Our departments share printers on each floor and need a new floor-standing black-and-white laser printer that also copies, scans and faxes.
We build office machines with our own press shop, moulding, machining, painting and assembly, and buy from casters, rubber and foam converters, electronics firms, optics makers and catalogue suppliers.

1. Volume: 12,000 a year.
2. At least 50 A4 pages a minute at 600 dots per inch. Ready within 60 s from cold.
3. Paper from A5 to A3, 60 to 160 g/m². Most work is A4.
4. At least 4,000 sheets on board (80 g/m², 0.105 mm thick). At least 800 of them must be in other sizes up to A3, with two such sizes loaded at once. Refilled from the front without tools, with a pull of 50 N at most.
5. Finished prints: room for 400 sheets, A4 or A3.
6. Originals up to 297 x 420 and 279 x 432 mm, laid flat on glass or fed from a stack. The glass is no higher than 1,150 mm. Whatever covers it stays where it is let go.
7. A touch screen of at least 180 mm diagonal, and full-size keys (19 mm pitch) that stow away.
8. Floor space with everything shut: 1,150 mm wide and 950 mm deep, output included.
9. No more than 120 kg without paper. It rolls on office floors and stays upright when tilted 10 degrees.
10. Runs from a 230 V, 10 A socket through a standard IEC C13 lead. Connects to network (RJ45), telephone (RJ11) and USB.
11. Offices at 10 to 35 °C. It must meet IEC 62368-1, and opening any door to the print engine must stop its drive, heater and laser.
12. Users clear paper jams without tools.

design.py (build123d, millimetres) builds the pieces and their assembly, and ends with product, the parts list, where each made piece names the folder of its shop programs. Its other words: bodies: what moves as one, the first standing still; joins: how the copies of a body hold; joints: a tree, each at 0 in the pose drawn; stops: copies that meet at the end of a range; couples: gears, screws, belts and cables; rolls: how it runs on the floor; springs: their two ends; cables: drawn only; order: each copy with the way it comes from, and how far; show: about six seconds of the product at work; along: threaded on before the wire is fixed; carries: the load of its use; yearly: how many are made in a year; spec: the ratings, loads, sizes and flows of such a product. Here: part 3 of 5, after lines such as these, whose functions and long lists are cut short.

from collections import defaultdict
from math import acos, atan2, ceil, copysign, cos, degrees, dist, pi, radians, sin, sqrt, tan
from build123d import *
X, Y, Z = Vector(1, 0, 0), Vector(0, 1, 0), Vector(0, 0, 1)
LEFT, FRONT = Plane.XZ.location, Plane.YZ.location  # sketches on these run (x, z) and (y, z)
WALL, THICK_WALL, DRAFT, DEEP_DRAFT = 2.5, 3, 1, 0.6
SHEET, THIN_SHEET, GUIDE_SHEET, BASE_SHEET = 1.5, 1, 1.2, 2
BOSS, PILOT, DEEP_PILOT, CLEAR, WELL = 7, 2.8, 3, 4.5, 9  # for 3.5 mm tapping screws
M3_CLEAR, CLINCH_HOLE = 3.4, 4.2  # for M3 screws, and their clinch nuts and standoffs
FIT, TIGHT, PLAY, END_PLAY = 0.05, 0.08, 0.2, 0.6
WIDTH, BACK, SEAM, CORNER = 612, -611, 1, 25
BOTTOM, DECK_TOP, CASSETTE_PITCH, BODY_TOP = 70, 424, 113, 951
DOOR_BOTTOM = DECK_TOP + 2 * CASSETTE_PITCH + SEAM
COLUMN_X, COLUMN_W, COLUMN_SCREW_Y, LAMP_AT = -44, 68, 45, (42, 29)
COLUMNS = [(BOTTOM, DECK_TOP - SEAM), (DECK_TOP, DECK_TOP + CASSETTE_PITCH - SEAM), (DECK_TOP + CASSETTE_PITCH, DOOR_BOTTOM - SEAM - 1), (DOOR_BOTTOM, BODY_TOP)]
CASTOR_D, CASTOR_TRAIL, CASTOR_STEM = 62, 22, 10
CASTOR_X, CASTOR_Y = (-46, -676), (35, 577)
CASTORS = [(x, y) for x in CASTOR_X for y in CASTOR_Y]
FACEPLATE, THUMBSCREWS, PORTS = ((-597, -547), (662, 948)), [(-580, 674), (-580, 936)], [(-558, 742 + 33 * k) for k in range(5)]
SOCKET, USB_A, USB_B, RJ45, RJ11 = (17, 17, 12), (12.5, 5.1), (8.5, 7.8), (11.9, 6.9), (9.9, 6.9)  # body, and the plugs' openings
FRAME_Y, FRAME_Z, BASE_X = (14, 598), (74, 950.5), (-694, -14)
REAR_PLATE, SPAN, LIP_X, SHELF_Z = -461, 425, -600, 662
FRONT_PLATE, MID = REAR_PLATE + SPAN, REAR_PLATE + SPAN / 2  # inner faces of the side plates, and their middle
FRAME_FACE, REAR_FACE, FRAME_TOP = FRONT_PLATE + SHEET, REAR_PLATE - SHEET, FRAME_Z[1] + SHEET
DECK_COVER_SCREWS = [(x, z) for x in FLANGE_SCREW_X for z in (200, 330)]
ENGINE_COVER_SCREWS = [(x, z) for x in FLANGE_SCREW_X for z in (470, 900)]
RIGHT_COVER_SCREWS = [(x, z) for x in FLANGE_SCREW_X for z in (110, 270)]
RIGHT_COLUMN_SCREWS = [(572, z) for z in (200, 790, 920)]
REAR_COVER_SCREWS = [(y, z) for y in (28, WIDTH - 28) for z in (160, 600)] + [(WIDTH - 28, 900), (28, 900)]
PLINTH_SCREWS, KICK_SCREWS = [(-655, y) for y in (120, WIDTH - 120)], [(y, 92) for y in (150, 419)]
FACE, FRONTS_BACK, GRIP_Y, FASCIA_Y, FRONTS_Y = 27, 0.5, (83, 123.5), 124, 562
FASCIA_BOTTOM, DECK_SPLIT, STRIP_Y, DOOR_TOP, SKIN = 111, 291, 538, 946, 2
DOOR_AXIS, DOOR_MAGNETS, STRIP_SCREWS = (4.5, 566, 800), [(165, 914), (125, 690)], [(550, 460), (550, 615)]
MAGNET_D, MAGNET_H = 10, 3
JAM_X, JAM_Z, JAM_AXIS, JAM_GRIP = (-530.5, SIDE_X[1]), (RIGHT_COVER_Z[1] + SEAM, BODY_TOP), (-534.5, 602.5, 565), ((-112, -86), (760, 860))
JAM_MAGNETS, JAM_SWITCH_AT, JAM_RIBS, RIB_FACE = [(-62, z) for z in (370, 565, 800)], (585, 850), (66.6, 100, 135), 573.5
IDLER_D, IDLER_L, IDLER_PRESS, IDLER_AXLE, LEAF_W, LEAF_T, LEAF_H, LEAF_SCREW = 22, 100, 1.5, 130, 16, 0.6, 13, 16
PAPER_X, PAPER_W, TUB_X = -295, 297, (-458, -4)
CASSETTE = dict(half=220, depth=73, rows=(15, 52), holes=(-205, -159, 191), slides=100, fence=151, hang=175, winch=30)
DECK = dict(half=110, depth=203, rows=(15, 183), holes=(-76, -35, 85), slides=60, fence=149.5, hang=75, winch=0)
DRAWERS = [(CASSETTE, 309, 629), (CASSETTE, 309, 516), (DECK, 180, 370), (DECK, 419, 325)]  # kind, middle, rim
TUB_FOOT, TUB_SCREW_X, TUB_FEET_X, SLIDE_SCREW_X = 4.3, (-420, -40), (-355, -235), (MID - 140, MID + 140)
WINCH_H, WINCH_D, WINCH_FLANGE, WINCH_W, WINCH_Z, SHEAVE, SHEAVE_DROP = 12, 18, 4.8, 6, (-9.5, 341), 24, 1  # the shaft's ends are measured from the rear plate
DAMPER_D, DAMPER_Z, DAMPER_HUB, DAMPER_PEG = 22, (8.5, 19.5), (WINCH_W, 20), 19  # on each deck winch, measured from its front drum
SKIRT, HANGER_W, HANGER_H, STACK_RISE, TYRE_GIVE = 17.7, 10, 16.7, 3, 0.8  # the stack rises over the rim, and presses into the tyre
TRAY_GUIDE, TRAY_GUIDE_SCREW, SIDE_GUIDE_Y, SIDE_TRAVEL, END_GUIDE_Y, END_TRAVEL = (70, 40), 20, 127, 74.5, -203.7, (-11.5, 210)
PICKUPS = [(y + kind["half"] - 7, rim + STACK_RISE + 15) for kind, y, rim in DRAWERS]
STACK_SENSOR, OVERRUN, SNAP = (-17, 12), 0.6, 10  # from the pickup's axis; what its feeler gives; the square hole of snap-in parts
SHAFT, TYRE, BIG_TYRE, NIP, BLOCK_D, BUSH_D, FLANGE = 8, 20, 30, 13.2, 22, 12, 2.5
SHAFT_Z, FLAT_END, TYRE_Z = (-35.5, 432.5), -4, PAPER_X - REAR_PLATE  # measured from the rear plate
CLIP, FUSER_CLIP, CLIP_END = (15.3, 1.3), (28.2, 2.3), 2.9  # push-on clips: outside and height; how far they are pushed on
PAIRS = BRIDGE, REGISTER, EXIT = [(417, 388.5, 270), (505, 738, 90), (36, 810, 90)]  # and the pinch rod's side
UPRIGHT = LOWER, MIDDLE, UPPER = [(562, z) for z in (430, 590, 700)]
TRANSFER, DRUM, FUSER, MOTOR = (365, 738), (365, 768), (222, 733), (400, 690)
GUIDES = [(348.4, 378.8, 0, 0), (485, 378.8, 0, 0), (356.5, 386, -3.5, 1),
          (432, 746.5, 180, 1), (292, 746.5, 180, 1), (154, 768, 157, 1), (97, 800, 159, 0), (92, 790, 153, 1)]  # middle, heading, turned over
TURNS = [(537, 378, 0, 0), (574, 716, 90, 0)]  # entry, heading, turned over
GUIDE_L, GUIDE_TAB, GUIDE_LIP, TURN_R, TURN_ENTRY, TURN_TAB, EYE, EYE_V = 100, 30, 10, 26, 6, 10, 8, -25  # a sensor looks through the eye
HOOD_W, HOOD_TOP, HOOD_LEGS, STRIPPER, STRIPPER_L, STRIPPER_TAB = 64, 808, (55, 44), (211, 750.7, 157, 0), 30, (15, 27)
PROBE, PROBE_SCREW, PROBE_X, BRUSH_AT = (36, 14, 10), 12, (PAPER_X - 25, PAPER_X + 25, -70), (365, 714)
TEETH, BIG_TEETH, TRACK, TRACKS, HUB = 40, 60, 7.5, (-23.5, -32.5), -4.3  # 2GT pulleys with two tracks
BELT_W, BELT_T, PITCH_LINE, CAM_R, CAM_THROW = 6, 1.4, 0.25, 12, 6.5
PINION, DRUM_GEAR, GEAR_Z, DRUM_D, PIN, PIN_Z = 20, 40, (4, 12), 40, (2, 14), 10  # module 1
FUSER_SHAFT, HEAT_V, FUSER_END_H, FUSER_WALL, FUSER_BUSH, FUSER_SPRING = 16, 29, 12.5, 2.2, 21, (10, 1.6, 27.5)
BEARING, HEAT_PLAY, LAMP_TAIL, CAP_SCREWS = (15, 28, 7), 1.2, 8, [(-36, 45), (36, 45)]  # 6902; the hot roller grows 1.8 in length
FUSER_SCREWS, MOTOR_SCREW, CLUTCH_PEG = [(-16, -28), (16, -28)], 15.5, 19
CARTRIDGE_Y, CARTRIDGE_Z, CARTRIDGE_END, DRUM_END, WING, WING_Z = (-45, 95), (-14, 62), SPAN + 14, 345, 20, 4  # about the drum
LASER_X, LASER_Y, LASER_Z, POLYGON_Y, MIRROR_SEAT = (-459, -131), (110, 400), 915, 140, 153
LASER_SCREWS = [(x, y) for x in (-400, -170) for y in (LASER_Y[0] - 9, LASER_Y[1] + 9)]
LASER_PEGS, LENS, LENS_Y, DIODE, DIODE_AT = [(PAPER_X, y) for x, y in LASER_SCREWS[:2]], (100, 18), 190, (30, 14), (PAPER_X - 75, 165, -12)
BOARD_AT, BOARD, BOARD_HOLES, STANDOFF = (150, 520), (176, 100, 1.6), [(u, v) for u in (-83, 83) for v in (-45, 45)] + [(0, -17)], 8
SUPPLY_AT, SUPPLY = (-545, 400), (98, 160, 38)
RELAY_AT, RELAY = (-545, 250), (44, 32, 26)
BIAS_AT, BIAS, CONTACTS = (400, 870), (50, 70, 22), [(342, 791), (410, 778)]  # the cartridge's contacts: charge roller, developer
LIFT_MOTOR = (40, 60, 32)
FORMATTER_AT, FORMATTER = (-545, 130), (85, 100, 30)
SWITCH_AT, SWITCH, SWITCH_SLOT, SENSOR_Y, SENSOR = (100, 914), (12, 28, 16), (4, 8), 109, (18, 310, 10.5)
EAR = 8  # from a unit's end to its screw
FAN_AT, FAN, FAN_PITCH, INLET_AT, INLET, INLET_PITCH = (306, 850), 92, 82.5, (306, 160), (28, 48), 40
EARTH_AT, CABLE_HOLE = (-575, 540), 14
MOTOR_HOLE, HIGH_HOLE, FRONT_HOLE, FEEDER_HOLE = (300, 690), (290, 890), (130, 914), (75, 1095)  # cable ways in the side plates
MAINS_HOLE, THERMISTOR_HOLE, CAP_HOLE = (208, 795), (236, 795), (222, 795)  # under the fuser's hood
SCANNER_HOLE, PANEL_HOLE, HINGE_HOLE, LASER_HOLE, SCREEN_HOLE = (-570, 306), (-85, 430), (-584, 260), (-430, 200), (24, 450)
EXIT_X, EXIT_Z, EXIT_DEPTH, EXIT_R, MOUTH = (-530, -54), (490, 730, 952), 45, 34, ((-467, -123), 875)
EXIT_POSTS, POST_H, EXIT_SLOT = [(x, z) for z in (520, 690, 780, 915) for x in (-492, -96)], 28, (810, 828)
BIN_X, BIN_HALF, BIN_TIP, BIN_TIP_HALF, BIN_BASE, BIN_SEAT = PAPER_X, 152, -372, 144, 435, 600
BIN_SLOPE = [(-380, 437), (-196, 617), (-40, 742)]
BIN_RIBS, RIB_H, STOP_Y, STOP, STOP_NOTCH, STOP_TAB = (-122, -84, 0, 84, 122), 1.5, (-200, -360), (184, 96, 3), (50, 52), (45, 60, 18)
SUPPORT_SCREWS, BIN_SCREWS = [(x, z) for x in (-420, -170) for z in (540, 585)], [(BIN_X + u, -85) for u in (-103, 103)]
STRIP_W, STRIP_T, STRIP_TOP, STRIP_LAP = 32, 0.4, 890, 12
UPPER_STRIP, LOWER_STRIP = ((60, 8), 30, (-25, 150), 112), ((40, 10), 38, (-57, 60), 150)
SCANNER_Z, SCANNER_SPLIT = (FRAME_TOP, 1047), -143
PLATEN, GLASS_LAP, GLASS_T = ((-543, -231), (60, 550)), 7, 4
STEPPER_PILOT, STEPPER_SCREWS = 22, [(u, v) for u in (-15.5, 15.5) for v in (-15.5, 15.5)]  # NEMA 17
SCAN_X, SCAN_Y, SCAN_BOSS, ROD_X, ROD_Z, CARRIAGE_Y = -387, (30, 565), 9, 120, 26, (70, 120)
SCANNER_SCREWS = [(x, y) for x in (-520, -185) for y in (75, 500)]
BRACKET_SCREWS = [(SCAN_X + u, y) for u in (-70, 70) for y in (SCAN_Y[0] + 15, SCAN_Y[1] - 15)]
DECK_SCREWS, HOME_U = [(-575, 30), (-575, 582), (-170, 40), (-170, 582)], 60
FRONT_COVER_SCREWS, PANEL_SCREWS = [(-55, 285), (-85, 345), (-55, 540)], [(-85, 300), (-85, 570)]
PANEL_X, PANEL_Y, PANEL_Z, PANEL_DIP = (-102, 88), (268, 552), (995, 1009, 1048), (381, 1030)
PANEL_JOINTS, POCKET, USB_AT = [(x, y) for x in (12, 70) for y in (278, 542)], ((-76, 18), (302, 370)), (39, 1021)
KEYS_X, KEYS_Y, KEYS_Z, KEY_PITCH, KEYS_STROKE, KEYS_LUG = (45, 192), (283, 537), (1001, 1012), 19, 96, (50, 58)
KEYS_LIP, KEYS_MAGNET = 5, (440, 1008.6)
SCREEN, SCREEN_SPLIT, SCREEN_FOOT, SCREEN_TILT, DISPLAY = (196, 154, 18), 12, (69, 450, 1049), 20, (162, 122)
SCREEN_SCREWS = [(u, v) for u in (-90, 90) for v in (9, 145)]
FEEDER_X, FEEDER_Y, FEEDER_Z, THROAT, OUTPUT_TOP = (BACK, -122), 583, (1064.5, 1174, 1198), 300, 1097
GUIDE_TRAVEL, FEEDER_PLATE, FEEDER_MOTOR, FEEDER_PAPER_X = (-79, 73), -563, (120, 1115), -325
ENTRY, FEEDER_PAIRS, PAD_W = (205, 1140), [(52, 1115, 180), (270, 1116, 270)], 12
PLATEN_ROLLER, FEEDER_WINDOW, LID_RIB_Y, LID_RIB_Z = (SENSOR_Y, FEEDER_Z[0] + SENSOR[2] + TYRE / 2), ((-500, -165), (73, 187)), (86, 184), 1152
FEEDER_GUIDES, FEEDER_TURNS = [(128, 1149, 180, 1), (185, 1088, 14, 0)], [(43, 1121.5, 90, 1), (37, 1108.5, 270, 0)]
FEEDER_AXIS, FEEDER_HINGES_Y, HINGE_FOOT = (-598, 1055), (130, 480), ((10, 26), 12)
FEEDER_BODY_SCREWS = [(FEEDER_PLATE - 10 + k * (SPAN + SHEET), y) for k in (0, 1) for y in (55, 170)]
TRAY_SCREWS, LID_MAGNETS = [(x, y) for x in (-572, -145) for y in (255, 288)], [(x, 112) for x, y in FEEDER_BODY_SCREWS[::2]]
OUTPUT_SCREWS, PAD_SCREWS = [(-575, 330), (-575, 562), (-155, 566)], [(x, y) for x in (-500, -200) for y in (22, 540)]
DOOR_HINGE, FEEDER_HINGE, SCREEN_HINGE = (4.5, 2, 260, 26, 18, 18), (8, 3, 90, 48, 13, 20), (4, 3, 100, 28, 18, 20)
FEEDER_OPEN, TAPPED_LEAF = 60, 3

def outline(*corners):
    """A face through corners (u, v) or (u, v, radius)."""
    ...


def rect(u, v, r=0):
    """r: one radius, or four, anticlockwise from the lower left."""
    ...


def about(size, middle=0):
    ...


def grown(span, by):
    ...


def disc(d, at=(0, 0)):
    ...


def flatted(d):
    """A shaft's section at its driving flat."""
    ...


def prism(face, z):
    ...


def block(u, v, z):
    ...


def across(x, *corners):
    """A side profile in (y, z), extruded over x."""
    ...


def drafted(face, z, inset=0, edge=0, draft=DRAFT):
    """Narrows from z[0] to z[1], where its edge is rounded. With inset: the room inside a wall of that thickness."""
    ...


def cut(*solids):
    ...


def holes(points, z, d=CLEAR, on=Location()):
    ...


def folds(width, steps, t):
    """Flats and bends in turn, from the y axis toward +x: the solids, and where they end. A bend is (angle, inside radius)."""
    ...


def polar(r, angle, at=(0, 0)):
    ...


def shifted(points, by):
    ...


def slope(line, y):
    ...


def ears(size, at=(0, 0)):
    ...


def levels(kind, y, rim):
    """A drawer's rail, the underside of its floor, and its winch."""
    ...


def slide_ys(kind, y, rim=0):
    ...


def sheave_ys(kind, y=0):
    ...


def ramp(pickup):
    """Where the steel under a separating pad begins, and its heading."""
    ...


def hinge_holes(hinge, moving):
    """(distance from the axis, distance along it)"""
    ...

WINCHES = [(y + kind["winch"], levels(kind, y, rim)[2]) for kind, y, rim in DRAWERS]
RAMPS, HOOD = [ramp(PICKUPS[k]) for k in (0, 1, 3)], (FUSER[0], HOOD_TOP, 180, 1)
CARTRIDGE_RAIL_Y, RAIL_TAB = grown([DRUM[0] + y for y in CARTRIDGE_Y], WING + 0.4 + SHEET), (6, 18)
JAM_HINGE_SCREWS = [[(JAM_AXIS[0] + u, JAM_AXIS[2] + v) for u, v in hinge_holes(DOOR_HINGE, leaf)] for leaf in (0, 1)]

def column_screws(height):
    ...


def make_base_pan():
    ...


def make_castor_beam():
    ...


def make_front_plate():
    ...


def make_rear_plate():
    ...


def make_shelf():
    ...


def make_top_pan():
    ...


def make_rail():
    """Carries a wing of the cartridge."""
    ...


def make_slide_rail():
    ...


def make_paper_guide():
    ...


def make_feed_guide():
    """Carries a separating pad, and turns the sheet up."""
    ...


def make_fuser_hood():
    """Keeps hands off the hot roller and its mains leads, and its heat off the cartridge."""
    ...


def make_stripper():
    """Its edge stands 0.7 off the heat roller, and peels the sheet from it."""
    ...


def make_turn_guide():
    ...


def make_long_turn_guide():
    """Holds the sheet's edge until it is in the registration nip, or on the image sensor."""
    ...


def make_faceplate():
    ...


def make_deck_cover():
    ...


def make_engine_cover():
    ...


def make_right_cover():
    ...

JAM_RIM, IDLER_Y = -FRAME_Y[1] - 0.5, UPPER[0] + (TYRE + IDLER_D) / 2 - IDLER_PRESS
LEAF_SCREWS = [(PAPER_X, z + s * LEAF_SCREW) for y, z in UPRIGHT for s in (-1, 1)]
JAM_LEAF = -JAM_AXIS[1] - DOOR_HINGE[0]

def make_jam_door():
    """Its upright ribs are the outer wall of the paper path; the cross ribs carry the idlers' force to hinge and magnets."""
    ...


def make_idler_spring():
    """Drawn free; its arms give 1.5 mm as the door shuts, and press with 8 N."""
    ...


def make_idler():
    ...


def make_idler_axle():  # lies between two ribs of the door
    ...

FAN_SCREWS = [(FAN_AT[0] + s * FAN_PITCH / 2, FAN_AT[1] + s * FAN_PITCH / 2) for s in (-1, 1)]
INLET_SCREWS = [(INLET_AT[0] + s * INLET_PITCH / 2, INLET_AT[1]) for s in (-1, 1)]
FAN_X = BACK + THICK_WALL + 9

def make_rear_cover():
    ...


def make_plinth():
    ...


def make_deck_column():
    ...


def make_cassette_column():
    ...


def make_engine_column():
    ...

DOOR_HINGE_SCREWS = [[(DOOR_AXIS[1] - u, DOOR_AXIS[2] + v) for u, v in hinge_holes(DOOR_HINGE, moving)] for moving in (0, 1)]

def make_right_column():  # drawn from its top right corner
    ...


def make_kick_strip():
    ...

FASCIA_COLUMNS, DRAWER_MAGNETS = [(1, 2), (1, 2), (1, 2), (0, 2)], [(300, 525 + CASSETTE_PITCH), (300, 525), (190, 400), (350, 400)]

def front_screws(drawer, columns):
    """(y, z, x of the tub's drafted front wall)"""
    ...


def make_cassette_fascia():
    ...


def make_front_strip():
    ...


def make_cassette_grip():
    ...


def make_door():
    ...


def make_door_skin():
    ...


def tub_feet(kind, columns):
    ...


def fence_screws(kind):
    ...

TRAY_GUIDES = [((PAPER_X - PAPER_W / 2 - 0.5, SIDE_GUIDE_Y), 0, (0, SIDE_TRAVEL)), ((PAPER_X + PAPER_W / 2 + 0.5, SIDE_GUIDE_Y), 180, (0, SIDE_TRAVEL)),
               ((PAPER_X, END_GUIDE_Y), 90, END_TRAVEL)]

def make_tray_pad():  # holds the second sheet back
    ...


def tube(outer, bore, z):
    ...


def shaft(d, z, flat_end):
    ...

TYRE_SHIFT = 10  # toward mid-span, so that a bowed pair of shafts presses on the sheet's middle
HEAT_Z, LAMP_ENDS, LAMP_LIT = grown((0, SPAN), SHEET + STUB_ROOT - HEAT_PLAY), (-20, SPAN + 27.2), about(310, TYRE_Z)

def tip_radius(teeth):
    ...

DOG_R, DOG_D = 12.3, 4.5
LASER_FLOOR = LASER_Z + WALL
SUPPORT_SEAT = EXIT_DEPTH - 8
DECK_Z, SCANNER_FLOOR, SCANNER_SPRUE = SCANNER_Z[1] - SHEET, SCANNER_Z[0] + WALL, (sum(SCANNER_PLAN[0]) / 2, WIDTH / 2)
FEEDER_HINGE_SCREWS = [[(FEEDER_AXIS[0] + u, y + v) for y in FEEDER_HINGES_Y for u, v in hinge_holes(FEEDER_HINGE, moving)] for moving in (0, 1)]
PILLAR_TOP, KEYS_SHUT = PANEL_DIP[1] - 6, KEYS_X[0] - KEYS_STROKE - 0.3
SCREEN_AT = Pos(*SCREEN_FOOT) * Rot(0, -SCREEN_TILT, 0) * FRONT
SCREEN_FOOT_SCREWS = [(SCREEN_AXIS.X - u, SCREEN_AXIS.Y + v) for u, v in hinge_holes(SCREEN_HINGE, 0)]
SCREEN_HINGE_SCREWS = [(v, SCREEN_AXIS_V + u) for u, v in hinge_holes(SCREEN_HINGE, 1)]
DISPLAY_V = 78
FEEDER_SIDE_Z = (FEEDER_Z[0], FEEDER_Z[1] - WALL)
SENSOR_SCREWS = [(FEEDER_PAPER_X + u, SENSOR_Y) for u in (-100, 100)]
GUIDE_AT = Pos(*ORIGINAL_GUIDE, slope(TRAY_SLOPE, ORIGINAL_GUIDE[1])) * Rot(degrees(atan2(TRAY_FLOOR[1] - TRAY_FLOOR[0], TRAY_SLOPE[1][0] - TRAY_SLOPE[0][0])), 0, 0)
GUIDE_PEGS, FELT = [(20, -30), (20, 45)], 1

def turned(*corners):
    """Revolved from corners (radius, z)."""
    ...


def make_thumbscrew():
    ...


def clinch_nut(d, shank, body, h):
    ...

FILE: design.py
def make_damper_rotor():
    with BuildPart() as p:
        add(prism(disc(14) - flatted(SHAFT + 0.15), DAMPER_HUB))
    return p.part

def snap_base(*more):
    """Snaps into a square hole of a side plate."""
    side, barb = SNAP / 2 - 0.1, -SHEET - 0.1
    with BuildPart() as p:
        add([block(about(2 * side), about(2 * side), (-5, 0)), block(about(SNAP + 3), about(SNAP + 3), (0, 1)), *more])
        add(across(about(5), (-side - 0.6, barb), (side + 0.6, barb), (side, barb - 3), (-side, barb - 3)))
    return p.part


def make_stack_sensor():
    """Its feeler rides on the top sheet, and stops the lift."""
    reach = TYRE_Z - 50
    return snap_base(block(about(8), about(8), (0, reach)), block(about(3), (TYRE_GIVE - STACK_SENSOR[1] - BIG_TYRE / 2, 0), (reach - 6, reach)))


def make_bias_contact():
    return snap_base(prism(disc(8), (0, 9)), prism(disc(3), (9, GEAR_Z[1] + 1)))

def make_paper_sensor():
    with BuildPart() as p:
        add([prism(disc(EYE - PLAY), (-GUIDE_SHEET, 0)), block(about(12), about(12), (0, 8))])
    return p.part


def probe(nose):
    """A holder, screwed on from behind, and the sprung nose that it presses on a roller."""
    with BuildPart() as p:
        add([block(about(PROBE[0]), about(PROBE[1]), (0, PROBE[2])), nose])
        holes([(s * PROBE_SCREW, 0) for s in (-1, 1)], (0, PROBE[2] - 1), PILOT)
    return p.part


def hood_probe(d):
    return probe(prism(disc(d), (PROBE[2], HOOD_TOP - GUIDE_SHEET - FUSER[1] - HEAT_V - BIG_TYRE / 2)))


def make_door_switch():
    """Only a blade reaches its actuator."""
    return unit(SWITCH) - block(about(SWITCH[0]), about(SWITCH_SLOT[0]), (SWITCH[2] - SWITCH_SLOT[1], SWITCH[2]))


def make_magnet():
    return tube(MAGNET_D, 0, (0, MAGNET_H))


def make_status_lamp():
    return turned((0, 0), (2.9, 0), (2.9, 1), (2.5, 1), (2.5, 4), (1.5, 5), (0, 5))


def nut(d, flats, h):
    with BuildPart() as p:
        with BuildSketch():
            RegularPolygon(flats / 2, 6, major_radius=False)
            Circle(d / 2, mode=Mode.SUBTRACT)
        extrude(amount=h)
    return p.part


BASE_Z, CASTOR_AXLE = FRAME_Z[0] - BASE_SHEET, (CASTOR_TRAIL, CASTOR_D / 2)


def make_castor():
    with BuildPart() as p:
        add(LEFT * prism(disc(CASTOR_D - 5, CASTOR_AXLE), about(18)))
        add([prism(disc(17), (30, BASE_Z)), prism(disc(CASTOR_STEM), (BASE_Z, BASE_Z + 14))])
        add(across((CASTOR_TRAIL + 20, CASTOR_TRAIL + 35), (-6, 46), (6, 46), (6, 51), (-6, 51)))  # brake pedal
        holes([CASTOR_AXLE], about(20), 8.1, LEFT)
    return p.part


def make_castor_wheels():
    half = [(4, 9.5), (CASTOR_D / 2, 9.5), (CASTOR_D / 2, 28, 3), (26, 28), (25, 27), (24, 28), (0, 28)]
    return turned(*half, *((c[0], -c[1], *c[2:]) for c in half[::-1]))


def hinge_leaf(hinge, moving, tail=0, *more):
    """The fixed leaf is tapped M3."""
    r, t, length, reach = hinge[:4]
    spans = [(-length / 2, -length / 4 - PLAY), (length / 4 + PLAY, length / 2)] if moving else [about(length / 2)]
    side = (r - t, r) if moving else (-r, TAPPED_LEAF - r)
    with BuildPart() as p:
        add([s for z in spans for s in (prism(disc(2 * r), z), block((-tail, reach), side, z))] + list(more))
        add(prism(disc(r + 0.1 * (not moving)), about(length)), mode=Mode.ADD if moving else Mode.SUBTRACT)
        holes(hinge_holes(hinge, moving), about(2 * r), CLEAR if moving else 3, LEFT)
    return p.part


def make_feeder_hinge():
    return hinge_leaf(FEEDER_HINGE, 0, 0, block(HINGE_FOOT[0], (FRAME_Z[1] - 3 - FEEDER_AXIS[1], -FEEDER_HINGE[0]), about(HINGE_FOOT[1])))


def make_motor():
    with BuildPart() as p:
        add([prism(disc(37), (0, 28)), prism(disc(35), (28, 72)), prism(disc(12), (-SHEET, 0))])
        holes([(0, 0)], (-SHEET, 10), SHAFT + 0.1)
        holes([(s * MOTOR_SCREW, 0) for s in (-1, 1)], (0, 7), 3)
    return p.part


def make_motor_shaft():
    return shaft(SHAFT, (SHAFT_Z[0], 9.9), FLAT_END)


def make_clutch_coil():
    with BuildPart() as p:
        add([prism(disc(28), (-15.8, HUB - 1)), block((-CLUTCH_PEG - 3, 0), about(6), (-8, HUB - 1)), prism(disc(3.9, (-CLUTCH_PEG, 0)), (-8, 0))])
        holes([(0, 0)], (-16, HUB), 14.1)
    return p.part


def flanged_pulley(teeth, tight):
    """One of these keeps each belt on its track."""
    flanges = ((TRACKS[1], TRACKS[1] + 0.5), (TRACKS[1] + TRACK, TRACKS[0]), (TRACKS[0] + TRACK - 0.5, TRACKS[0] + TRACK))
    with BuildPart() as p:
        add([prism(disc(2 * tip_radius(teeth)), (TRACKS[1], TRACKS[0] + TRACK)), prism(disc(14), (TRACKS[0], HUB))])
        add([prism(disc(2 * tip_radius(teeth) + 4), z) for z in flanges])
        cut(prism(flatted(SHAFT - tight), (TRACKS[1], HUB)))
    return p.part


def belt_runs(wheels, out):
    """Start, end and outward angle of each run, anticlockwise round wheels ((y, z), radius). A negative radius bears on the belt's back."""
    pairs = list(zip(wheels, wheels[1:] + wheels[:1]))
    normals = [atan2(b[1] - a[1], b[0] - a[0]) - acos((ra - rb) / dist(a, b)) for (a, ra), (b, rb) in pairs]
    return [(polar(ra + out, n, a), polar(rb + out, n, b), n) for ((a, ra), (b, rb)), n in zip(pairs, normals)]


def belt_loop(wheels, out):
    runs, edges = belt_runs(wheels, out), []
    for (at, r), (_, onto, before), (start, end, n) in zip(wheels, runs[-1:] + runs, runs):
        middle = before + (n - before) % (2 * pi) / 2 - pi * (r < 0)
        edges += [Edge.make_three_point_arc(onto, polar(r + out, middle, at), start), Edge.make_line(start, end)]
    return Wire(edges)


def strung(track, run, share, wheels, plate=REAR_PLATE):
    """A belt of whole teeth, and the cam that takes up its spare length at this share of a run."""
    taut, (start, end, n) = belt_loop(wheels, PITCH_LINE).length, belt_runs(wheels, BELT_T)[run]
    length = 2 * ceil(taut / 2 + 0.2)
    push = sqrt(2 * (length - taut) * dist(start, end) * share * (1 - share))
    cam = polar(CAM_R - push, n, [a + share * (b - a) for a, b in zip(start, end)])
    return dict(track=track, plate=plate, length=length, wheels=[*wheels[:run + 1], (cam, -CAM_R - BELT_T), *wheels[run + 1:]],
                pivot=polar(CAM_THROW, n + pi / 2, cam), turn=degrees(n) + 90)


def belt(name):
    track, wheels = BELTS[name]["track"], BELTS[name]["wheels"]
    with BuildPart() as p:
        add(prism(Face(belt_loop(wheels, BELT_T), [belt_loop(wheels, 0)]), about(BELT_W, TRACKS[track] + TRACK / 2)))
    return p.part


def cam_pivots(plate):
    return [b["pivot"] for b in BELTS.values() if b["plate"] == plate]


def small(*places):
    return [(at[:2], tip_radius(TEETH)) for at in places]


def big(at):
    return [(at, tip_radius(BIG_TEETH))]


BELTS = {"Main belt": strung(0, 0, 0.5, small(MOTOR, TRANSFER) + big(FUSER)), "Exit belt": strung(1, 0, 0.5, big(FUSER) + small(EXIT)),
         "Register belt": strung(1, 0, 0.35, small(MOTOR, UPPER, REGISTER)), "Upper belt": strung(0, 0, 0.55, big(PICKUPS[0]) + small(MIDDLE, UPPER)),
         "Middle belt": strung(1, 0, 0.5, big(PICKUPS[1]) + small(LOWER, MIDDLE)), "Lower belt": strung(0, 1, 0.5, big(PICKUPS[3]) + small(LOWER, BRIDGE)),
         "Bridge belt": strung(1, 1, 0.5, big(PICKUPS[2]) + small(BRIDGE)),
         "Feeder belt": strung(0, 0, 0.7, small(FEEDER_MOTOR, FEEDER_PAIRS[1], ENTRY), FEEDER_PLATE),
         "Turn belt": strung(1, 0, 0.5, small(FEEDER_MOTOR, FEEDER_PAIRS[0], PLATEN_ROLLER), FEEDER_PLATE)}


def make_cartridge():
    """Charge roller, developer, wiper and hopper lie inside."""
    (y0, y1), (z0, z1), end = CARTRIDGE_Y, CARTRIDGE_Z, CARTRIDGE_END
    with BuildPart() as p:
        add(prism(rect(CARTRIDGE_Y, CARTRIDGE_Z, 6), (GEAR_Z[1] + 1, end)))
        add([prism(rect(grown(CARTRIDGE_Y, WING), (WING_Z, WING_Z + 3), 1.4), (GEAR_Z[1] + 1, end)), block((y0 + 6, y1 - 6), (z1 - 25, z1), (0, end))])
        add(prism(rect((-10, 60), (15, 45), 4) - rect((0, 50), (15, 35)), (end, end + 16)))  # handle
        add([drafted(rect(about(WING, y), (WING_Z, WING_Z + 3), 1.4), (GEAR_Z[1] + 1, 3), draft=6) for y in grown(CARTRIDGE_Y, WING / 2)])  # the wings find their rails first
        holes([(0, 0)], (0, DRUM_END), DRUM_D + 2)
        holes([(0, 0)], (0, DRUM_END + 15), SHAFT + 0.1)
        cut(block(about(8), (0, z1), about(PAPER_W + 3, TYRE_Z)))  # the laser's way in
    return p.part


def make_drum():
    face, r = GEAR_Z[1] + 2, DRUM_D / 2
    return turned((0, -6), (2.3, -6), (SHAFT / 2, -3), (SHAFT / 2, face), (r - 1.5, face), (r, face + 2), (r, DRUM_END - PLAY), (SHAFT / 2, DRUM_END - PLAY),
                  (SHAFT / 2, DRUM_END + 14), (0, DRUM_END + 14)) + prism(disc(DOG_D, (DOG_R, 0)), (GEAR_Z[0], face))


def make_heater_lamp():
    """Its filament lies over the paper. It is drawn out at the front, by the cap that sets its depth."""
    (end0, end1), (lit0, lit1), r, cap = LAMP_ENDS, LAMP_LIT, LAMP_TAIL / 2, SPAN + SHEET + FUSER_END_H
    return turned((0, end0), (r, end0), (r, 0), (r - 0.5, 0), (r - 0.5, lit0), (r, lit0), (r, lit1), (r - 0.5, lit1), (r - 0.5, SPAN), (r, SPAN),
                  (r, cap), (6, cap), (6, end1), (0, end1))


def unit(size, *more):
    """A case with an ear at each end."""
    with BuildPart() as p:
        add([block(about(size[0]), about(size[1]), (0, size[2])), block(about(12), about(size[1] + 2 * EAR + 10), (0, 2)), *more])
        holes(ears(size), (0, 2))
    return p.part


def make_fan():
    with BuildPart() as p:
        add([prism(rect(about(FAN), about(FAN), 6), (0, WALL)), prism(disc(FAN - 2), (WALL, 25))])
        holes([(0, 0)], (0, 25), FAN - 6)
        add([prism(disc(34), (0, 25)), *(Rot(0, 0, a) * block(about(FAN - 4), about(4), (0, 22)) for a in (0, 60, 120))])
        holes(shifted(FAN_SCREWS, (-FAN_AT[0], -FAN_AT[1])), (0, WALL))
    return p.part


def make_mains_inlet():  # IEC 60320 C14
    with BuildPart() as p:
        add([prism(rect(about(INLET_PITCH + 10), about(INLET[1] + 8), 4), (-WALL, 0)), block(about(INLET[0] - 0.4), about(INLET[1] - 0.4), (0, 30))])
        cut(prism(outline((-12.2, -22), (12.2, -22), (12.2, -10), (7, -5.6), (-7, -5.6), (-12.2, -10)), (-WALL, 14)))
        add(block(about(19), (6, 19), (-6, -WALL)))
        holes([(s * INLET_PITCH / 2, 0) for s in (-1, 1)], (-WALL, 0))
    return p.part


def socket(panel, plug=USB_A):  # its barbs snap behind a panel of this thickness
    side = SOCKET[0] / 2 - 0.1
    with BuildPart() as p:
        add([block(about(2 * side), about(2 * side), (-SOCKET[2], 0)), block(about(SOCKET[0] + 3), about(SOCKET[1] + 3), (0, 1))])
        add(across(about(6), (-side - 0.6, -panel), (side + 0.6, -panel), (side, -panel - 3), (-side, -panel - 3)))
        cut(block(*map(about, plug), (-9, 1)))
    return p.part


def make_platen_glass():
    with BuildPart() as p:
        add(block(*(grown(s, GLASS_LAP) for s in PLATEN), (0, GLASS_T)))
    return p.part


def make_scan_module():
    """Lamp, mirrors, lens and line sensor, with its two bushes and lead nut. Drawn about the lead screw."""
    with BuildPart() as p:
        add([block(about(PAPER_W + 13), (-19, 47), grown(CARRIAGE_Y, -4)), *(prism(disc(16, (u, 0)), CARRIAGE_Y) for u in (-ROD_X, ROD_X))])
        holes([(-ROD_X, 0), (ROD_X, 0)], CARRIAGE_Y, SHAFT + 0.1)
        holes([(0, 0)], CARRIAGE_Y, SHAFT)
        cut(block(about(PAPER_W + 3), (44, 47), about(10, sum(CARRIAGE_Y) / 2)))
    return p.part


def make_stepper():  # NEMA 17
    with BuildPart() as p:
        add([prism(rect(about(42), about(42), 5), (0, 36)), prism(disc(STEPPER_PILOT), (-2, 0))])
        holes([(0, 0)], (-2, 12), SHAFT + 0.1)
        holes(STEPPER_SCREWS, (0, 7), 3)
    return p.part


def make_image_sensor():
    with BuildPart() as p:
        add(block(about(SENSOR[1]), about(SENSOR[0]), (0, SENSOR[2])))
        holes(shifted(SENSOR_SCREWS, (-FEEDER_PAPER_X, -SENSOR_Y)), (0, 9.5), PILOT)
    return p.part


def make_display():
    with BuildPart() as p:
        add(block(about(DISPLAY[0] + 8), about(DISPLAY[1] + 12, DISPLAY_V), (9.5, SCREEN[2] - WALL)))
        add(block(about(DISPLAY[0] - 0.6), about(DISPLAY[1] - 0.6, DISPLAY_V), (SCREEN[2] - WALL, SCREEN[2] - 0.3)))
    return p.part


def make_keys():
    rows = [[1] * 13, [1.5] + [1] * 10 + [1.5], [1.75] + [1] * 9 + [2.25], [2] + [1] * 9 + [2], [1.5, 1, 1, 5.5, 1, 1, 1, 1]]  # widths in pitches
    x0, y0, deck = KEYS_X[1] - 4 - len(rows) * KEY_PITCH, sum(KEYS_Y) / 2 - 6.5 * KEY_PITCH, KEYS_Z[1] - 2.5
    with BuildPart() as p:
        add(prism(rect((KEYS_X[0] + 8, KEYS_X[1] - 3), grown(KEYS_Y, -3), 2), (KEYS_Z[0] + WALL, deck)))
        add([block((x0 + i * KEY_PITCH + 1, x0 + (i + 1) * KEY_PITCH - 1), (y0 + sum(row[:k]) * KEY_PITCH + 1, y0 + sum(row[:k + 1]) * KEY_PITCH - 1), (deck, KEYS_Z[1] - 0.3))
             for i, row in enumerate(rows) for k in range(len(row))])
    return p.part


def make_polygon_motor():
    with BuildPart() as p:
        add(unit((40, 50, 4)))
        holes([(0, 0)], (1, 4), 4.1)
    return p.part


def make_polygon_mirror():
    with BuildPart() as p:
        with BuildSketch(Plane.XY.offset(4.2)):
            RegularPolygon(15, 6)
        extrude(amount=4)
        add(prism(disc(4), (1.1, 4.2)))
    return p.part


def make_scan_lens():
    with BuildPart() as p:
        add(prism((rect(about(LENS[0]), (0, 30)) & disc(240, (0, LENS[1] - 120))).face(), (0, 22)))
    return p.part


def make_prints():
    under = [(y, slope(BIN_SLOPE, y) + RIB_H) for y in (BIN_SLOPE[1][0], -62)]
    with BuildPart() as p:
        add(across(about(PAPER_W, BIN_X), *under, (-30, 757), (-30, 793), (-115, 762, 130), (STOP_Y[0] + STOP[2], 684), (STOP_Y[0] + STOP[2], under[0][1])))
    return p.part


# ---------------------------------------------------------------- places

def on_plate(at, plate=REAR_PLATE, turn=0):
    return Pos(plate, *at[:2]) * FRONT * Rot(0, 0, turn)


def outside(at, plate=REAR_PLATE, turn=0):
    """On the outer faces of the rear and the front plate."""
    return [on_plate(at, plate - SHEET, turn) * Rot(180, 0, 0), on_plate(at, plate + SPAN + SHEET, turn)]


def in_path(guide, plate):
    y, z, heading, over = guide
    return Pos(plate + SPAN / 2, y, z) * Rot(heading, 0, 0) * Rot(0, 180 * over, 0)


def hinge_at(origin, leaf, up):
    return Plane(origin, x_dir=leaf, z_dir=leaf.cross(up)).location


def clips(place, z):
    return [place * Pos(0, 0, z[0] + CLIP_END) * Rot(180, 0, 0), place * Pos(0, 0, z[1] - CLIP_END)]


def cam_at(b, z):
    """Faces away from its plate."""
    return on_plate(b["pivot"], b["plate"], b["turn"]) * Pos(0, 0, z) * Rot(180, 0, 0)


def heads(points, level, way, on=Location()):
    """Screws whose heads bear at level and face way (1 or -1) along the sketch's normal."""
    return [on * Pos(*at[:2], level) * Rot(90 - 90 * way, 0, 0) for at in points]


def front_heads(k):
    return [head for at in front_screws(DRAWERS[k], FASCIA_COLUMNS[k] + (0,) * (k < 3)) for head in heads([at], at[2] - WALL - 0.04, -1, FRONT)]


def guide_at(guide, plate=REAR_PLATE):
    return in_path(guide, plate) * Pos(0, 0, -GUIDE_SHEET)


SHAFTS = {  # plate, place, bearing, sleeve, wheel
    "bridge roller": (REAR_PLATE, BRIDGE, "Twin bearing", "Tyre", "Pulley"),
    **{f"{n} roller": (REAR_PLATE, at, "Large bush", "Tyre", "Pulley") for n, at in zip(("lower", "middle", "upper"), UPRIGHT)},
    "register roller": (REAR_PLATE, REGISTER, "Twin bearing", "Tyre", "Register clutch"),
    "exit roller": (REAR_PLATE, EXIT, "Twin bearing", "Tyre", "Flanged pulley"),
    **{f"pickup {k}": (REAR_PLATE, at, "Bush", "Pickup tyre", "Pickup clutch") for k, at in enumerate(PICKUPS, 1)},
    "transfer roller": (REAR_PLATE, TRANSFER, "Bush", "Transfer sleeve", "Pulley"),
    "entry roller": (FEEDER_PLATE, ENTRY, "Bush", "Tyre", "Feeder clutch"),
    **{f"{n} roller": (FEEDER_PLATE, at, "Twin bearing", "Tyre", "Pulley") for n, at in zip(("turn", "delivery"), FEEDER_PAIRS)},
    "platen roller": (FEEDER_PLATE, PLATEN_ROLLER, "Large bush", "Platen sleeve", "Pulley")}
MOTORS = {"main motor": (REAR_PLATE, MOTOR), "feeder motor": (FEEDER_PLATE, FEEDER_MOTOR)}
PAPER_MIDDLE = {REAR_PLATE: PAPER_X, FEEDER_PLATE: FEEDER_PAPER_X}
SCAN_BASE = SCANNER_FLOOR + SCAN_BOSS
SCAN_AT = Pos(SCAN_X, 0, SCAN_BASE + ROD_Z) * Rot(0, 0, 180) * LEFT  # z runs along the lead screw
UPPER_STRIP_AT = Plane((BIN_X, WALL - EXIT_DEPTH + STRIP_T, STRIP_TOP - 22), x_dir=-Z, z_dir=-Y).location
LOWER_STRIP_AT = UPPER_STRIP_AT * folds(STRIP_W, UPPER_STRIP, STRIP_T)[1] * Pos(0, 0, STRIP_T)

SCREEN_V, SCREEN_W = Plane(SCREEN_AT).y_dir, Plane(SCREEN_AT).z_dir
POLYGON_AT = Pos(PAPER_X, POLYGON_Y, LASER_FLOOR + 9) * Rot(0, 0, 90)
MIRROR_AT = Pos(PAPER_X, DRUM[0], LASER_FLOOR + 15) * Rot(-45, 0, 0)
BIAS_ON = outside(BIAS_AT, turn=90)[0]
BOARD_ON = Pos(REAR_PLATE - STANDOFF, *BOARD_AT) * FRONT * Rot(180, 0, 0)
BEARINGS = [on_plate(FUSER) * Pos(0, HEAT_V, z) for z in (HEAT_Z[0], HEAT_Z[1] - BEARING[2])]
FUSER_SPRING_FEET = [Pos(MID + s * (SPAN / 2 + SHEET + 5.15), FUSER[0], FUSER[1] - FUSER_BUSH / 2 - FUSER_SPRING[2]) for s in (-1, 1)]
PROBES = heads([(x, FUSER[0]) for x in PROBE_X], HOOD_TOP - GUIDE_SHEET, -1)
SWITCHES = [on_plate(SWITCH_AT, FRAME_FACE), on_plate(JAM_SWITCH_AT)]
PORT_PLACES = heads(PORTS, SHEET - FRAME_Y[0], 1, LEFT)
PAPER_SENSORS = {**{name: heads([(side * (MID - PAPER_X), EYE_V)], 0, -1, guide_at(guide, x))[0] for name, guide, x, side in (
    ("page", GUIDES[3], REAR_PLATE, 1), ("exit", GUIDES[5], REAR_PLATE, 1), ("original", FEEDER_GUIDES[0], FEEDER_PLATE, -1))},
    "home": heads([(-HOME_U, 0)], SCAN_Y[0], -1, SCAN_AT)[0]}
BUSHINGS = [*(("Rear plate", FRONT, at, REAR_FACE, -1) for at in (MOTOR_HOLE, HIGH_HOLE, MAINS_HOLE, THERMISTOR_HOLE)),
            *(("Front plate", FRONT, at, FRAME_FACE, 1) for at in (FRONT_HOLE, CAP_HOLE)), *(("Top pan", Location(), at, FRAME_TOP, 1) for at in (SCANNER_HOLE, PANEL_HOLE)),
            ("Scanner deck", Location(), HINGE_HOLE, SCANNER_Z[1], 1), ("Feeder plate", Location(), HINGE_HOLE, FEEDER_Z[0], 1),
            ("Feeder side", FRONT, FEEDER_HOLE, FEEDER_PLATE - SHEET, -1)]

PLACES = defaultdict(dict)  # piece: {what its copies belong to: their places}
PLACES["Screw"] = {
    **{key: heads(points, -FRAME_Y[0] - SHEET, -1, LEFT) for key, points in (
        ("left covers, rear", DECK_COVER_SCREWS[:2] + ENGINE_COVER_SCREWS[:2]), ("left covers, front", DECK_COVER_SCREWS[2:] + ENGINE_COVER_SCREWS[2:3]),
        ("left covers, top", ENGINE_COVER_SCREWS[3:]))},
    "right cover": heads(RIGHT_COVER_SCREWS, -FRAME_Y[1] - WALL, -1, LEFT), "jam hinge": heads(JAM_HINGE_SCREWS[1], -FRAME_Y[1] - DOOR_HINGE[1], -1, LEFT),
    "idlers": heads(LEAF_SCREWS, LEAF_T - IDLER_Y - LEAF_H, 1, LEFT),
    "columns": heads([at for z0, z1 in COLUMNS for at in shifted(column_screws(z1 - z0), (0, z0))], FRONT_PLATE, -1, FRONT),
    "kick strip": heads(KICK_SCREWS, FRONT_PLATE, -1, FRONT), "door column": heads(RIGHT_COLUMN_SCREWS, FRONT_PLATE, -1, FRONT),
    "rear cover": heads(REAR_COVER_SCREWS, LIP_X - THICK_WALL, -1, FRONT), "plinth": heads(PLINTH_SCREWS, FRAME_Z[0] + WALL, 1),
    "exit housing": heads(EXIT_POSTS, POST_H - WALL, -1, LEFT), "support": heads(SUPPORT_SCREWS, SUPPORT_SEAT - WALL, -1, LEFT),
    "bin": heads(BIN_SCREWS, BIN_SEAT + WALL, 1), "door": heads(DOOR_HINGE_SCREWS[1], 2 * DOOR_HINGE[0] - DOOR_HINGE[1], -1, FRONT),
    "front strip": heads(STRIP_SCREWS, -WALL, -1, FRONT), "fuser cap": heads(shifted(CAP_SCREWS, FUSER), FRAME_FACE + 2, 1, FRONT),
    "fuser": heads(shifted(FUSER_SCREWS, FUSER), REAR_PLATE, 1, FRONT), "fuser front": heads(shifted(FUSER_SCREWS, FUSER), FRONT_PLATE, -1, FRONT),
    "probes": heads([(x + s * PROBE_SCREW, FUSER[0]) for x in PROBE_X for s in (-1, 1)], HOOD_TOP, 1),
    "transfer contact": heads([(BRUSH_AT[0] + s * PROBE_SCREW, BRUSH_AT[1]) for s in (-1, 1)], FRAME_FACE, 1, FRONT),
    **{key: heads(ears(SWITCH), 2, 1, at) for key, at in zip(("switch", "jam switch"), SWITCHES)},
    "units": heads(ears(SUPPLY, SUPPLY_AT) + ears(RELAY, RELAY_AT) + ears(FORMATTER, FORMATTER_AT), FRAME_Z[0] + 2, 1),
    "bias": heads(ears(BIAS), 2, 1, BIAS_ON), "fan": heads(FAN_SCREWS, FAN_X + WALL, 1, FRONT), "inlet": heads(INLET_SCREWS, BACK - WALL, -1, FRONT),
    "polygon": heads(ears((40, 50)), 2, 1, POLYGON_AT), "laser": heads(LASER_SCREWS, FRAME_TOP, 1),
    "scanner, rear": heads(SCANNER_SCREWS[:2], FRAME_Z[1], -1), "scanner, front": heads(SCANNER_SCREWS[2:], FRAME_Z[1], -1),
    "brackets": heads(BRACKET_SCREWS, SCAN_BASE + SHEET, 1),
    "front cover": heads(FRONT_COVER_SCREWS, SCANNER_FLOOR, 1), "panel tray": heads(PANEL_SCREWS, PANEL_Z[0] + WALL, 1),
    "screen": heads(SCREEN_SCREWS, 0, -1, SCREEN_AT) + heads(SCREEN_HINGE_SCREWS, -SCREEN_HINGE[1], -1, SCREEN_AT),
    "feeder hinges": heads(FEEDER_HINGE_SCREWS[1], FEEDER_Z[0] - SHEET - FEEDER_HINGE[1], -1),
    "sensor": heads(SENSOR_SCREWS, FEEDER_Z[0] - SHEET, -1), "output tray": heads(OUTPUT_SCREWS, FEEDER_Z[0] - SHEET, -1), "platen cover": heads(PAD_SCREWS, FEEDER_Z[0], 1),
    "feeder body": heads(FEEDER_BODY_SCREWS, FEEDER_Z[1], 1), "input tray": heads(TRAY_SCREWS, FEEDER_Z[1] - WALL, -1), "original guide": heads(GUIDE_PEGS, -WALL - FELT, -1, GUIDE_AT)}
PLACES["Long screw"] = {"panel top": heads(PANEL_JOINTS, PANEL_Z[0], -1)}
PLACES["Machine screw"] = {
    "stepper": heads(STEPPER_SCREWS, SCAN_Y[1] - SHEET, -1, SCAN_AT), "board": heads(BOARD_HOLES, BOARD[2], 1, BOARD_ON),
    "door hinge": heads(DOOR_HINGE_SCREWS[0], -WALL, -1, FRONT), "jam door": heads(JAM_HINGE_SCREWS[0], JAM_LEAF - WALL, -1, LEFT),
    "screen foot": heads(SCREEN_FOOT_SCREWS, PANEL_Z[2] - WALL, -1), "feeder foot": heads(FEEDER_HINGE_SCREWS[0], DECK_Z, -1), "deck": heads(DECK_SCREWS, DECK_Z - WALL, -1),
    **{key: [cam_at(b, -STANDOFF - 2) for b in BELTS.values() if b["plate"] == plate] for key, plate in (("cams", REAR_PLATE), ("feeder cams", FEEDER_PLATE))}}
PLACES["Magnet"] = {
    "door": heads(DOOR_MAGNETS, FRAME_FACE, 1, FRONT), "jam door": heads(JAM_MAGNETS, -FRAME_Y[1], -1, LEFT), "lid": heads(LID_MAGNETS, FEEDER_SIDE_Z[1], 1),
    **{key: [Pos(x, KEYS_MAGNET[0], z) * Rot(0, -DRAFT, 0) * Pos(0, 0, KEYS_MAGNET[1] - z) * FRONT]
       for key, x, z in (("keyboard", KEYS_X[0] + WALL, KEYS_Z[1]), ("panel tray", KEYS_SHUT - MAGNET_H, PANEL_Z[0] + WALL))}}
PLACES["Small clinch nut"] = {"deck": heads(DECK_SCREWS, SCANNER_Z[1], 1)}
PLACES["Felt washer"] = {"original guide": heads(GUIDE_PEGS, -WALL, -1, GUIDE_AT)}


def fit(owner, places):
    for piece, at in places.items():
        PLACES[piece][owner] = at


def fit_shaft(name, x, at, bearing, sleeve, wheel):
    on, middle, pinched = on_plate(at, x), PAPER_MIDDLE[x], bearing == "Twin bearing"
    fit(name, {"Transfer shaft" if at == TRANSFER else "Roller shaft": [on], wheel: [on], "Shaft clip": clips(on, SHAFT_Z),
               sleeve: [on_plate(at, middle + pinched * copysign(TYRE_SHIFT, x + SPAN / 2 - middle))]})
    fit(f"{name} bearings", {bearing: outside(at, x, *at[2:])})
    if pinched:
        fit(f"{name} pinch", {"Pinch rod": [on_plate(at, x, at[2]) * Pos(NIP, 0)]})
    if "clutch" in wheel:
        fit(f"{name} coil", {f"{wheel} coil": [on]})


def fit_motor(name, x, at):
    on = on_plate(at, x)
    fit(name, {"Motor shaft": [on], "Flanged pulley": [on], "Shaft clip": clips(on, SHAFT_Z)[:1]})
    fit(f"{name} case", {"Motor": [on], "Machine screw": heads([(s * MOTOR_SCREW, 0) for s in (-1, 1)], -SHEET, -1, on)})


def fit_drawer(k, kind, y, rim):
    (rail, floor, _), winch, sort = levels(kind, y, rim), WINCHES[k - 1], "Cassette" if kind is CASSETTE else "Deck"
    inside, slides, motor = Pos(0, y, floor + WALL), [Pos(0, v, rail) for v in slide_ys(kind, y)], outside(winch, turn=90)[0]
    fences = [inside * Pos(PAPER_X, 0) * Rot(0, 0, a) * Pos(-kind["fence"] - SHEET, 0) * FRONT for a in (0, 180)]
    drums = [heads([winch], PAPER_X + s * (kind["fence"] + SHEET + END_PLAY), s, FRONT)[0] for s in (-1, 1)]
    dampers = drums[1:] * (kind is DECK)
    fit(f"slides {k}", {"Slide rail": [Pos(MID, 0, -SHEET) * at for at in slides], "Slide": slides,
                        "Screw": [head for at in slides for head in heads([(x, 0) for x in SLIDE_SCREW_X], SHEET, 1, at)]})
    fit(f"runners {k}", {"Slide runner": slides, "Machine screw": heads(tub_feet(kind, TUB_SCREW_X), -TUB_FOOT, 1, inside)})
    fit(f"drawer {k}", {f"{sort} tub": [Pos(0, y, rim)], "Magnet": heads([DRAWER_MAGNETS[k - 1]], FRAME_FACE, 1, FRONT), "Screw": front_heads(k - 1), "Damper": dampers})
    fit(f"fences {k}", {f"{sort} fence": fences, "Small clinch nut": heads(fence_screws(kind), SHEET, 1, inside), "Machine screw": heads(fence_screws(kind), -WALL, -1, inside),
                        "Sheave": [at for f in fences for at in heads([(v, kind["depth"] - WALL - SHEAVE_DROP) for v in sheave_ys(kind)], 0, -1, f)]})
    fit(f"lift {k}", {f"{sort} lift": [inside * Pos(PAPER_X, 0, SKIRT - GUIDE_SHEET)]})
    fit(f"winch {k}", {"Winch shaft": [on_plate(winch)], "Winch drum": drums, "Damper rotor": dampers,
                       "Shaft clip": [at * Pos(0, 0, DAMPER_HUB[1] if at in dampers else WINCH_W) for at in drums]})
    fit(f"lift motor {k}", {"Lift coupling": [on_plate(winch)]})
    fit(f"lift case {k}", {"Lift motor": [motor], "Screw": heads(ears(LIFT_MOTOR), 2, 1, motor)})
    for name, (at, facing, _) in zip(tray_guides(k), TRAY_GUIDES):
        on, screw = inside * Pos(*at) * Rot(0, 0, facing), [(TRAY_GUIDE_SCREW, 0)]
        fit(name, {"Tray guide": [on], "Small clinch nut": heads(screw, GUIDE_SHEET, 1, on), "Felt washer": heads(screw, -WALL, -1, on),
                   "Machine screw": heads(screw, -WALL - FELT, -1, on)})


def tray_guides(k):
    return [f"{side} guide {k}" for side in ("rear", "front", "end") if DRAWERS[k - 1][0] is CASSETTE]


for name, row in SHAFTS.items():
    fit_shaft(name, *row)
for name, row in MOTORS.items():
    fit_motor(name, *row)
for k, row in enumerate(DRAWERS, 1):
    fit_drawer(k, *row)

for key, x, guides, turns in (("frame", REAR_PLATE, GUIDES, TURNS), ("feeder", FEEDER_PLATE, FEEDER_GUIDES, FEEDER_TURNS)):
    first, second = (in_path(g, x) * Pos(0, TURN_ENTRY + TURN_R + GUIDE_SHEET, TURN_R) * Rot(90, 0, 0) for g in turns)
    fit(f"{key} guides", {"Paper guide": [guide_at(g, x) for g in guides], "Turn guide": [first], "Long turn guide": [second]})
fit("lead screw", {"Shaft clip": heads([(0, 0)], SCAN_Y[0] - FLANGE - END_PLAY, -1, SCAN_AT)})
fit("scan drive", {"Large bush": heads([(0, 0)], SCAN_Y[0], -1, SCAN_AT)})


def at_all(places, part):
    return [place * part for place in places]


def placed(piece, part):
    return at_all((at for places in PLACES[piece].values() for at in places), part)


if __name__ == "__main__":
    assembly = Compound(children=[
        Pos(0, 0, BASE_Z) * make_base_pan(),  # Base pan
        *at_all([Pos(0, y, FRAME_Z[0]) for y in CASTOR_Y], make_castor_beam()),  # Castor beam
        Pos(FRONT_PLATE, 0, 0) * FRONT * make_front_plate(),  # Front plate
        Pos(REAR_FACE, 0, 0) * FRONT * make_rear_plate(),  # Rear plate
        Pos(MID, 0, SHELF_Z) * make_shelf(),  # Shelf
        Pos(0, 0, FRAME_Z[1]) * make_top_pan(),  # Top pan
        *at_all([Pos(MID, y, DRUM[1] + WING_Z - SHEET) * Rot(0, 0, a) for y, a in zip(CARTRIDGE_RAIL_Y, (0, 180))], make_rail()),  # Rail
        *placed("Slide rail", make_slide_rail()),  # Slide rail
        *placed("Paper guide", make_paper_guide()),  # Paper guide
        *placed("Turn guide", make_turn_guide()),  # Turn guide
        *placed("Long turn guide", make_long_turn_guide()),  # Long turn guide
        *at_all(map(guide_at, RAMPS), make_feed_guide()),  # Feed guide
        *at_all([in_path(ramp(at), REAR_PLATE) * Pos(PAPER_X - MID, 0) for at in PICKUPS], make_tray_pad()),  # Tray pad
        guide_at(HOOD) * make_fuser_hood(),  # Fuser hood
        in_path(STRIPPER, REAR_PLATE) * Rot(0, 180, 0) * make_stripper(),  # Stripper
        *at_all([Pos(*at, FRAME_Z[0] + BASE_SHEET) for at in CASTORS], nut(CASTOR_STEM, 17, 8)),  # Weld nut
        Pos(*EARTH_AT, BASE_Z) * tube(4, 0, (0, 10)),  # Earth stud
        Pos(*EARTH_AT, FRAME_Z[0]) * tube(8, 4.3, (0, 0.5)),  # Toothed washer
        Pos(*EARTH_AT, FRAME_Z[0] + 0.5) * nut(4, 7, 3.2),  # Earth nut
        *at_all([Pos(*at) for at in CASTORS], make_castor()),  # Castor
        *at_all([Pos(*at) * LEFT * Pos(*CASTOR_AXLE) for at in CASTORS], make_castor_wheels()),  # Castor wheels
        LEFT * make_deck_cover(),  # Deck cover
        LEFT * make_engine_cover(),  # Engine cover
        LEFT * make_right_cover(),  # Right cover
        LEFT * make_jam_door(),  # Jam door
        *at_all([Pos(PAPER_X, IDLER_Y + LEAF_H, z) * LEFT for y, z in UPRIGHT], make_idler_spring()),  # Idler spring
        *at_all([on_plate((IDLER_Y, z), PAPER_X) for y, z in UPRIGHT], make_idler()),  # Idler
        *at_all([on_plate((IDLER_Y, z), PAPER_X) for y, z in UPRIGHT], make_idler_axle()),  # Idler axle
        FRONT * make_rear_cover(),  # Rear cover
        Location() * make_plinth(),  # Plinth
        Pos(0, 0, COLUMNS[0][0]) * FRONT * make_deck_column(),  # Deck column
        *at_all([Pos(0, 0, z0) * FRONT for z0, z1 in COLUMNS[1:3]], make_cassette_column()),  # Cassette column
        Pos(0, 0, DOOR_BOTTOM) * FRONT * make_engine_column(),  # Engine column
        Pos(0, WIDTH, BODY_TOP) * Rot(180, 0, 0) * FRONT * make_right_column(),  # Right column
        FRONT * make_kick_strip(),  # Kick strip
        FRONT * make_front_strip(),  # Front strip
        Pos(-WALL - 1, LAMP_AT[0], DOOR_BOTTOM + LAMP_AT[1]) * FRONT * make_status_lamp(),  # Status lamp
        Pos(0, FRAME_Y[0], 0) * LEFT * make_faceplate(),  # Faceplate
        *at_all(heads(THUMBSCREWS, SHEET - FRAME_Y[0], 1, LEFT), make_thumbscrew()),  # Thumbscrew
        *at_all(heads(THUMBSCREWS, -FRAME_Y[0] - SHEET, -1, LEFT), clinch_nut(4, 5.4, 7.9, 2)),  # Clinch nut
        *placed("Small clinch nut", clinch_nut(3, CLINCH_HOLE, 6.3, 1.5)),  # Small clinch nut
        *at_all(PORT_PLACES[:2], socket(SHEET + 0.1)),  # USB socket
        PORT_PLACES[2] * socket(SHEET + 0.1, USB_B),  # Host socket
        PORT_PLACES[3] * socket(SHEET + 0.1, RJ45),  # Network socket
        PORT_PLACES[4] * socket(SHEET + 0.1, RJ11),  # Fax socket
        heads([USB_AT], -PANEL_Y[0], 1, LEFT)[0] * socket(THICK_WALL),  # Panel USB socket
        FRONT * make_door(),  # Door
        Pos(FACE - SKIN, 0, 0) * FRONT * make_door_skin(),  # Door skin
        *at_all([hinge_at(DOOR_AXIS, -Y, X), hinge_at(JAM_AXIS, X, -Y)], hinge_leaf(DOOR_HINGE, 0)),  # Door hinge
        *at_all([hinge_at(DOOR_AXIS, -Y, X), hinge_at(JAM_AXIS, X, -Y)], hinge_leaf(DOOR_HINGE, 1)),  # Door hinge leaf
        *placed("Magnet", make_magnet()),  # Magnet
        *at_all([Pos(0, 0, z) * FRONT for z in (CASSETTE_PITCH, 0)], make_cassette_fascia()),  # Cassette fascia
        *at_all([Pos(0, 0, z) * FRONT for z in (CASSETTE_PITCH, 0)], make_cassette_grip()),  # Cassette grip
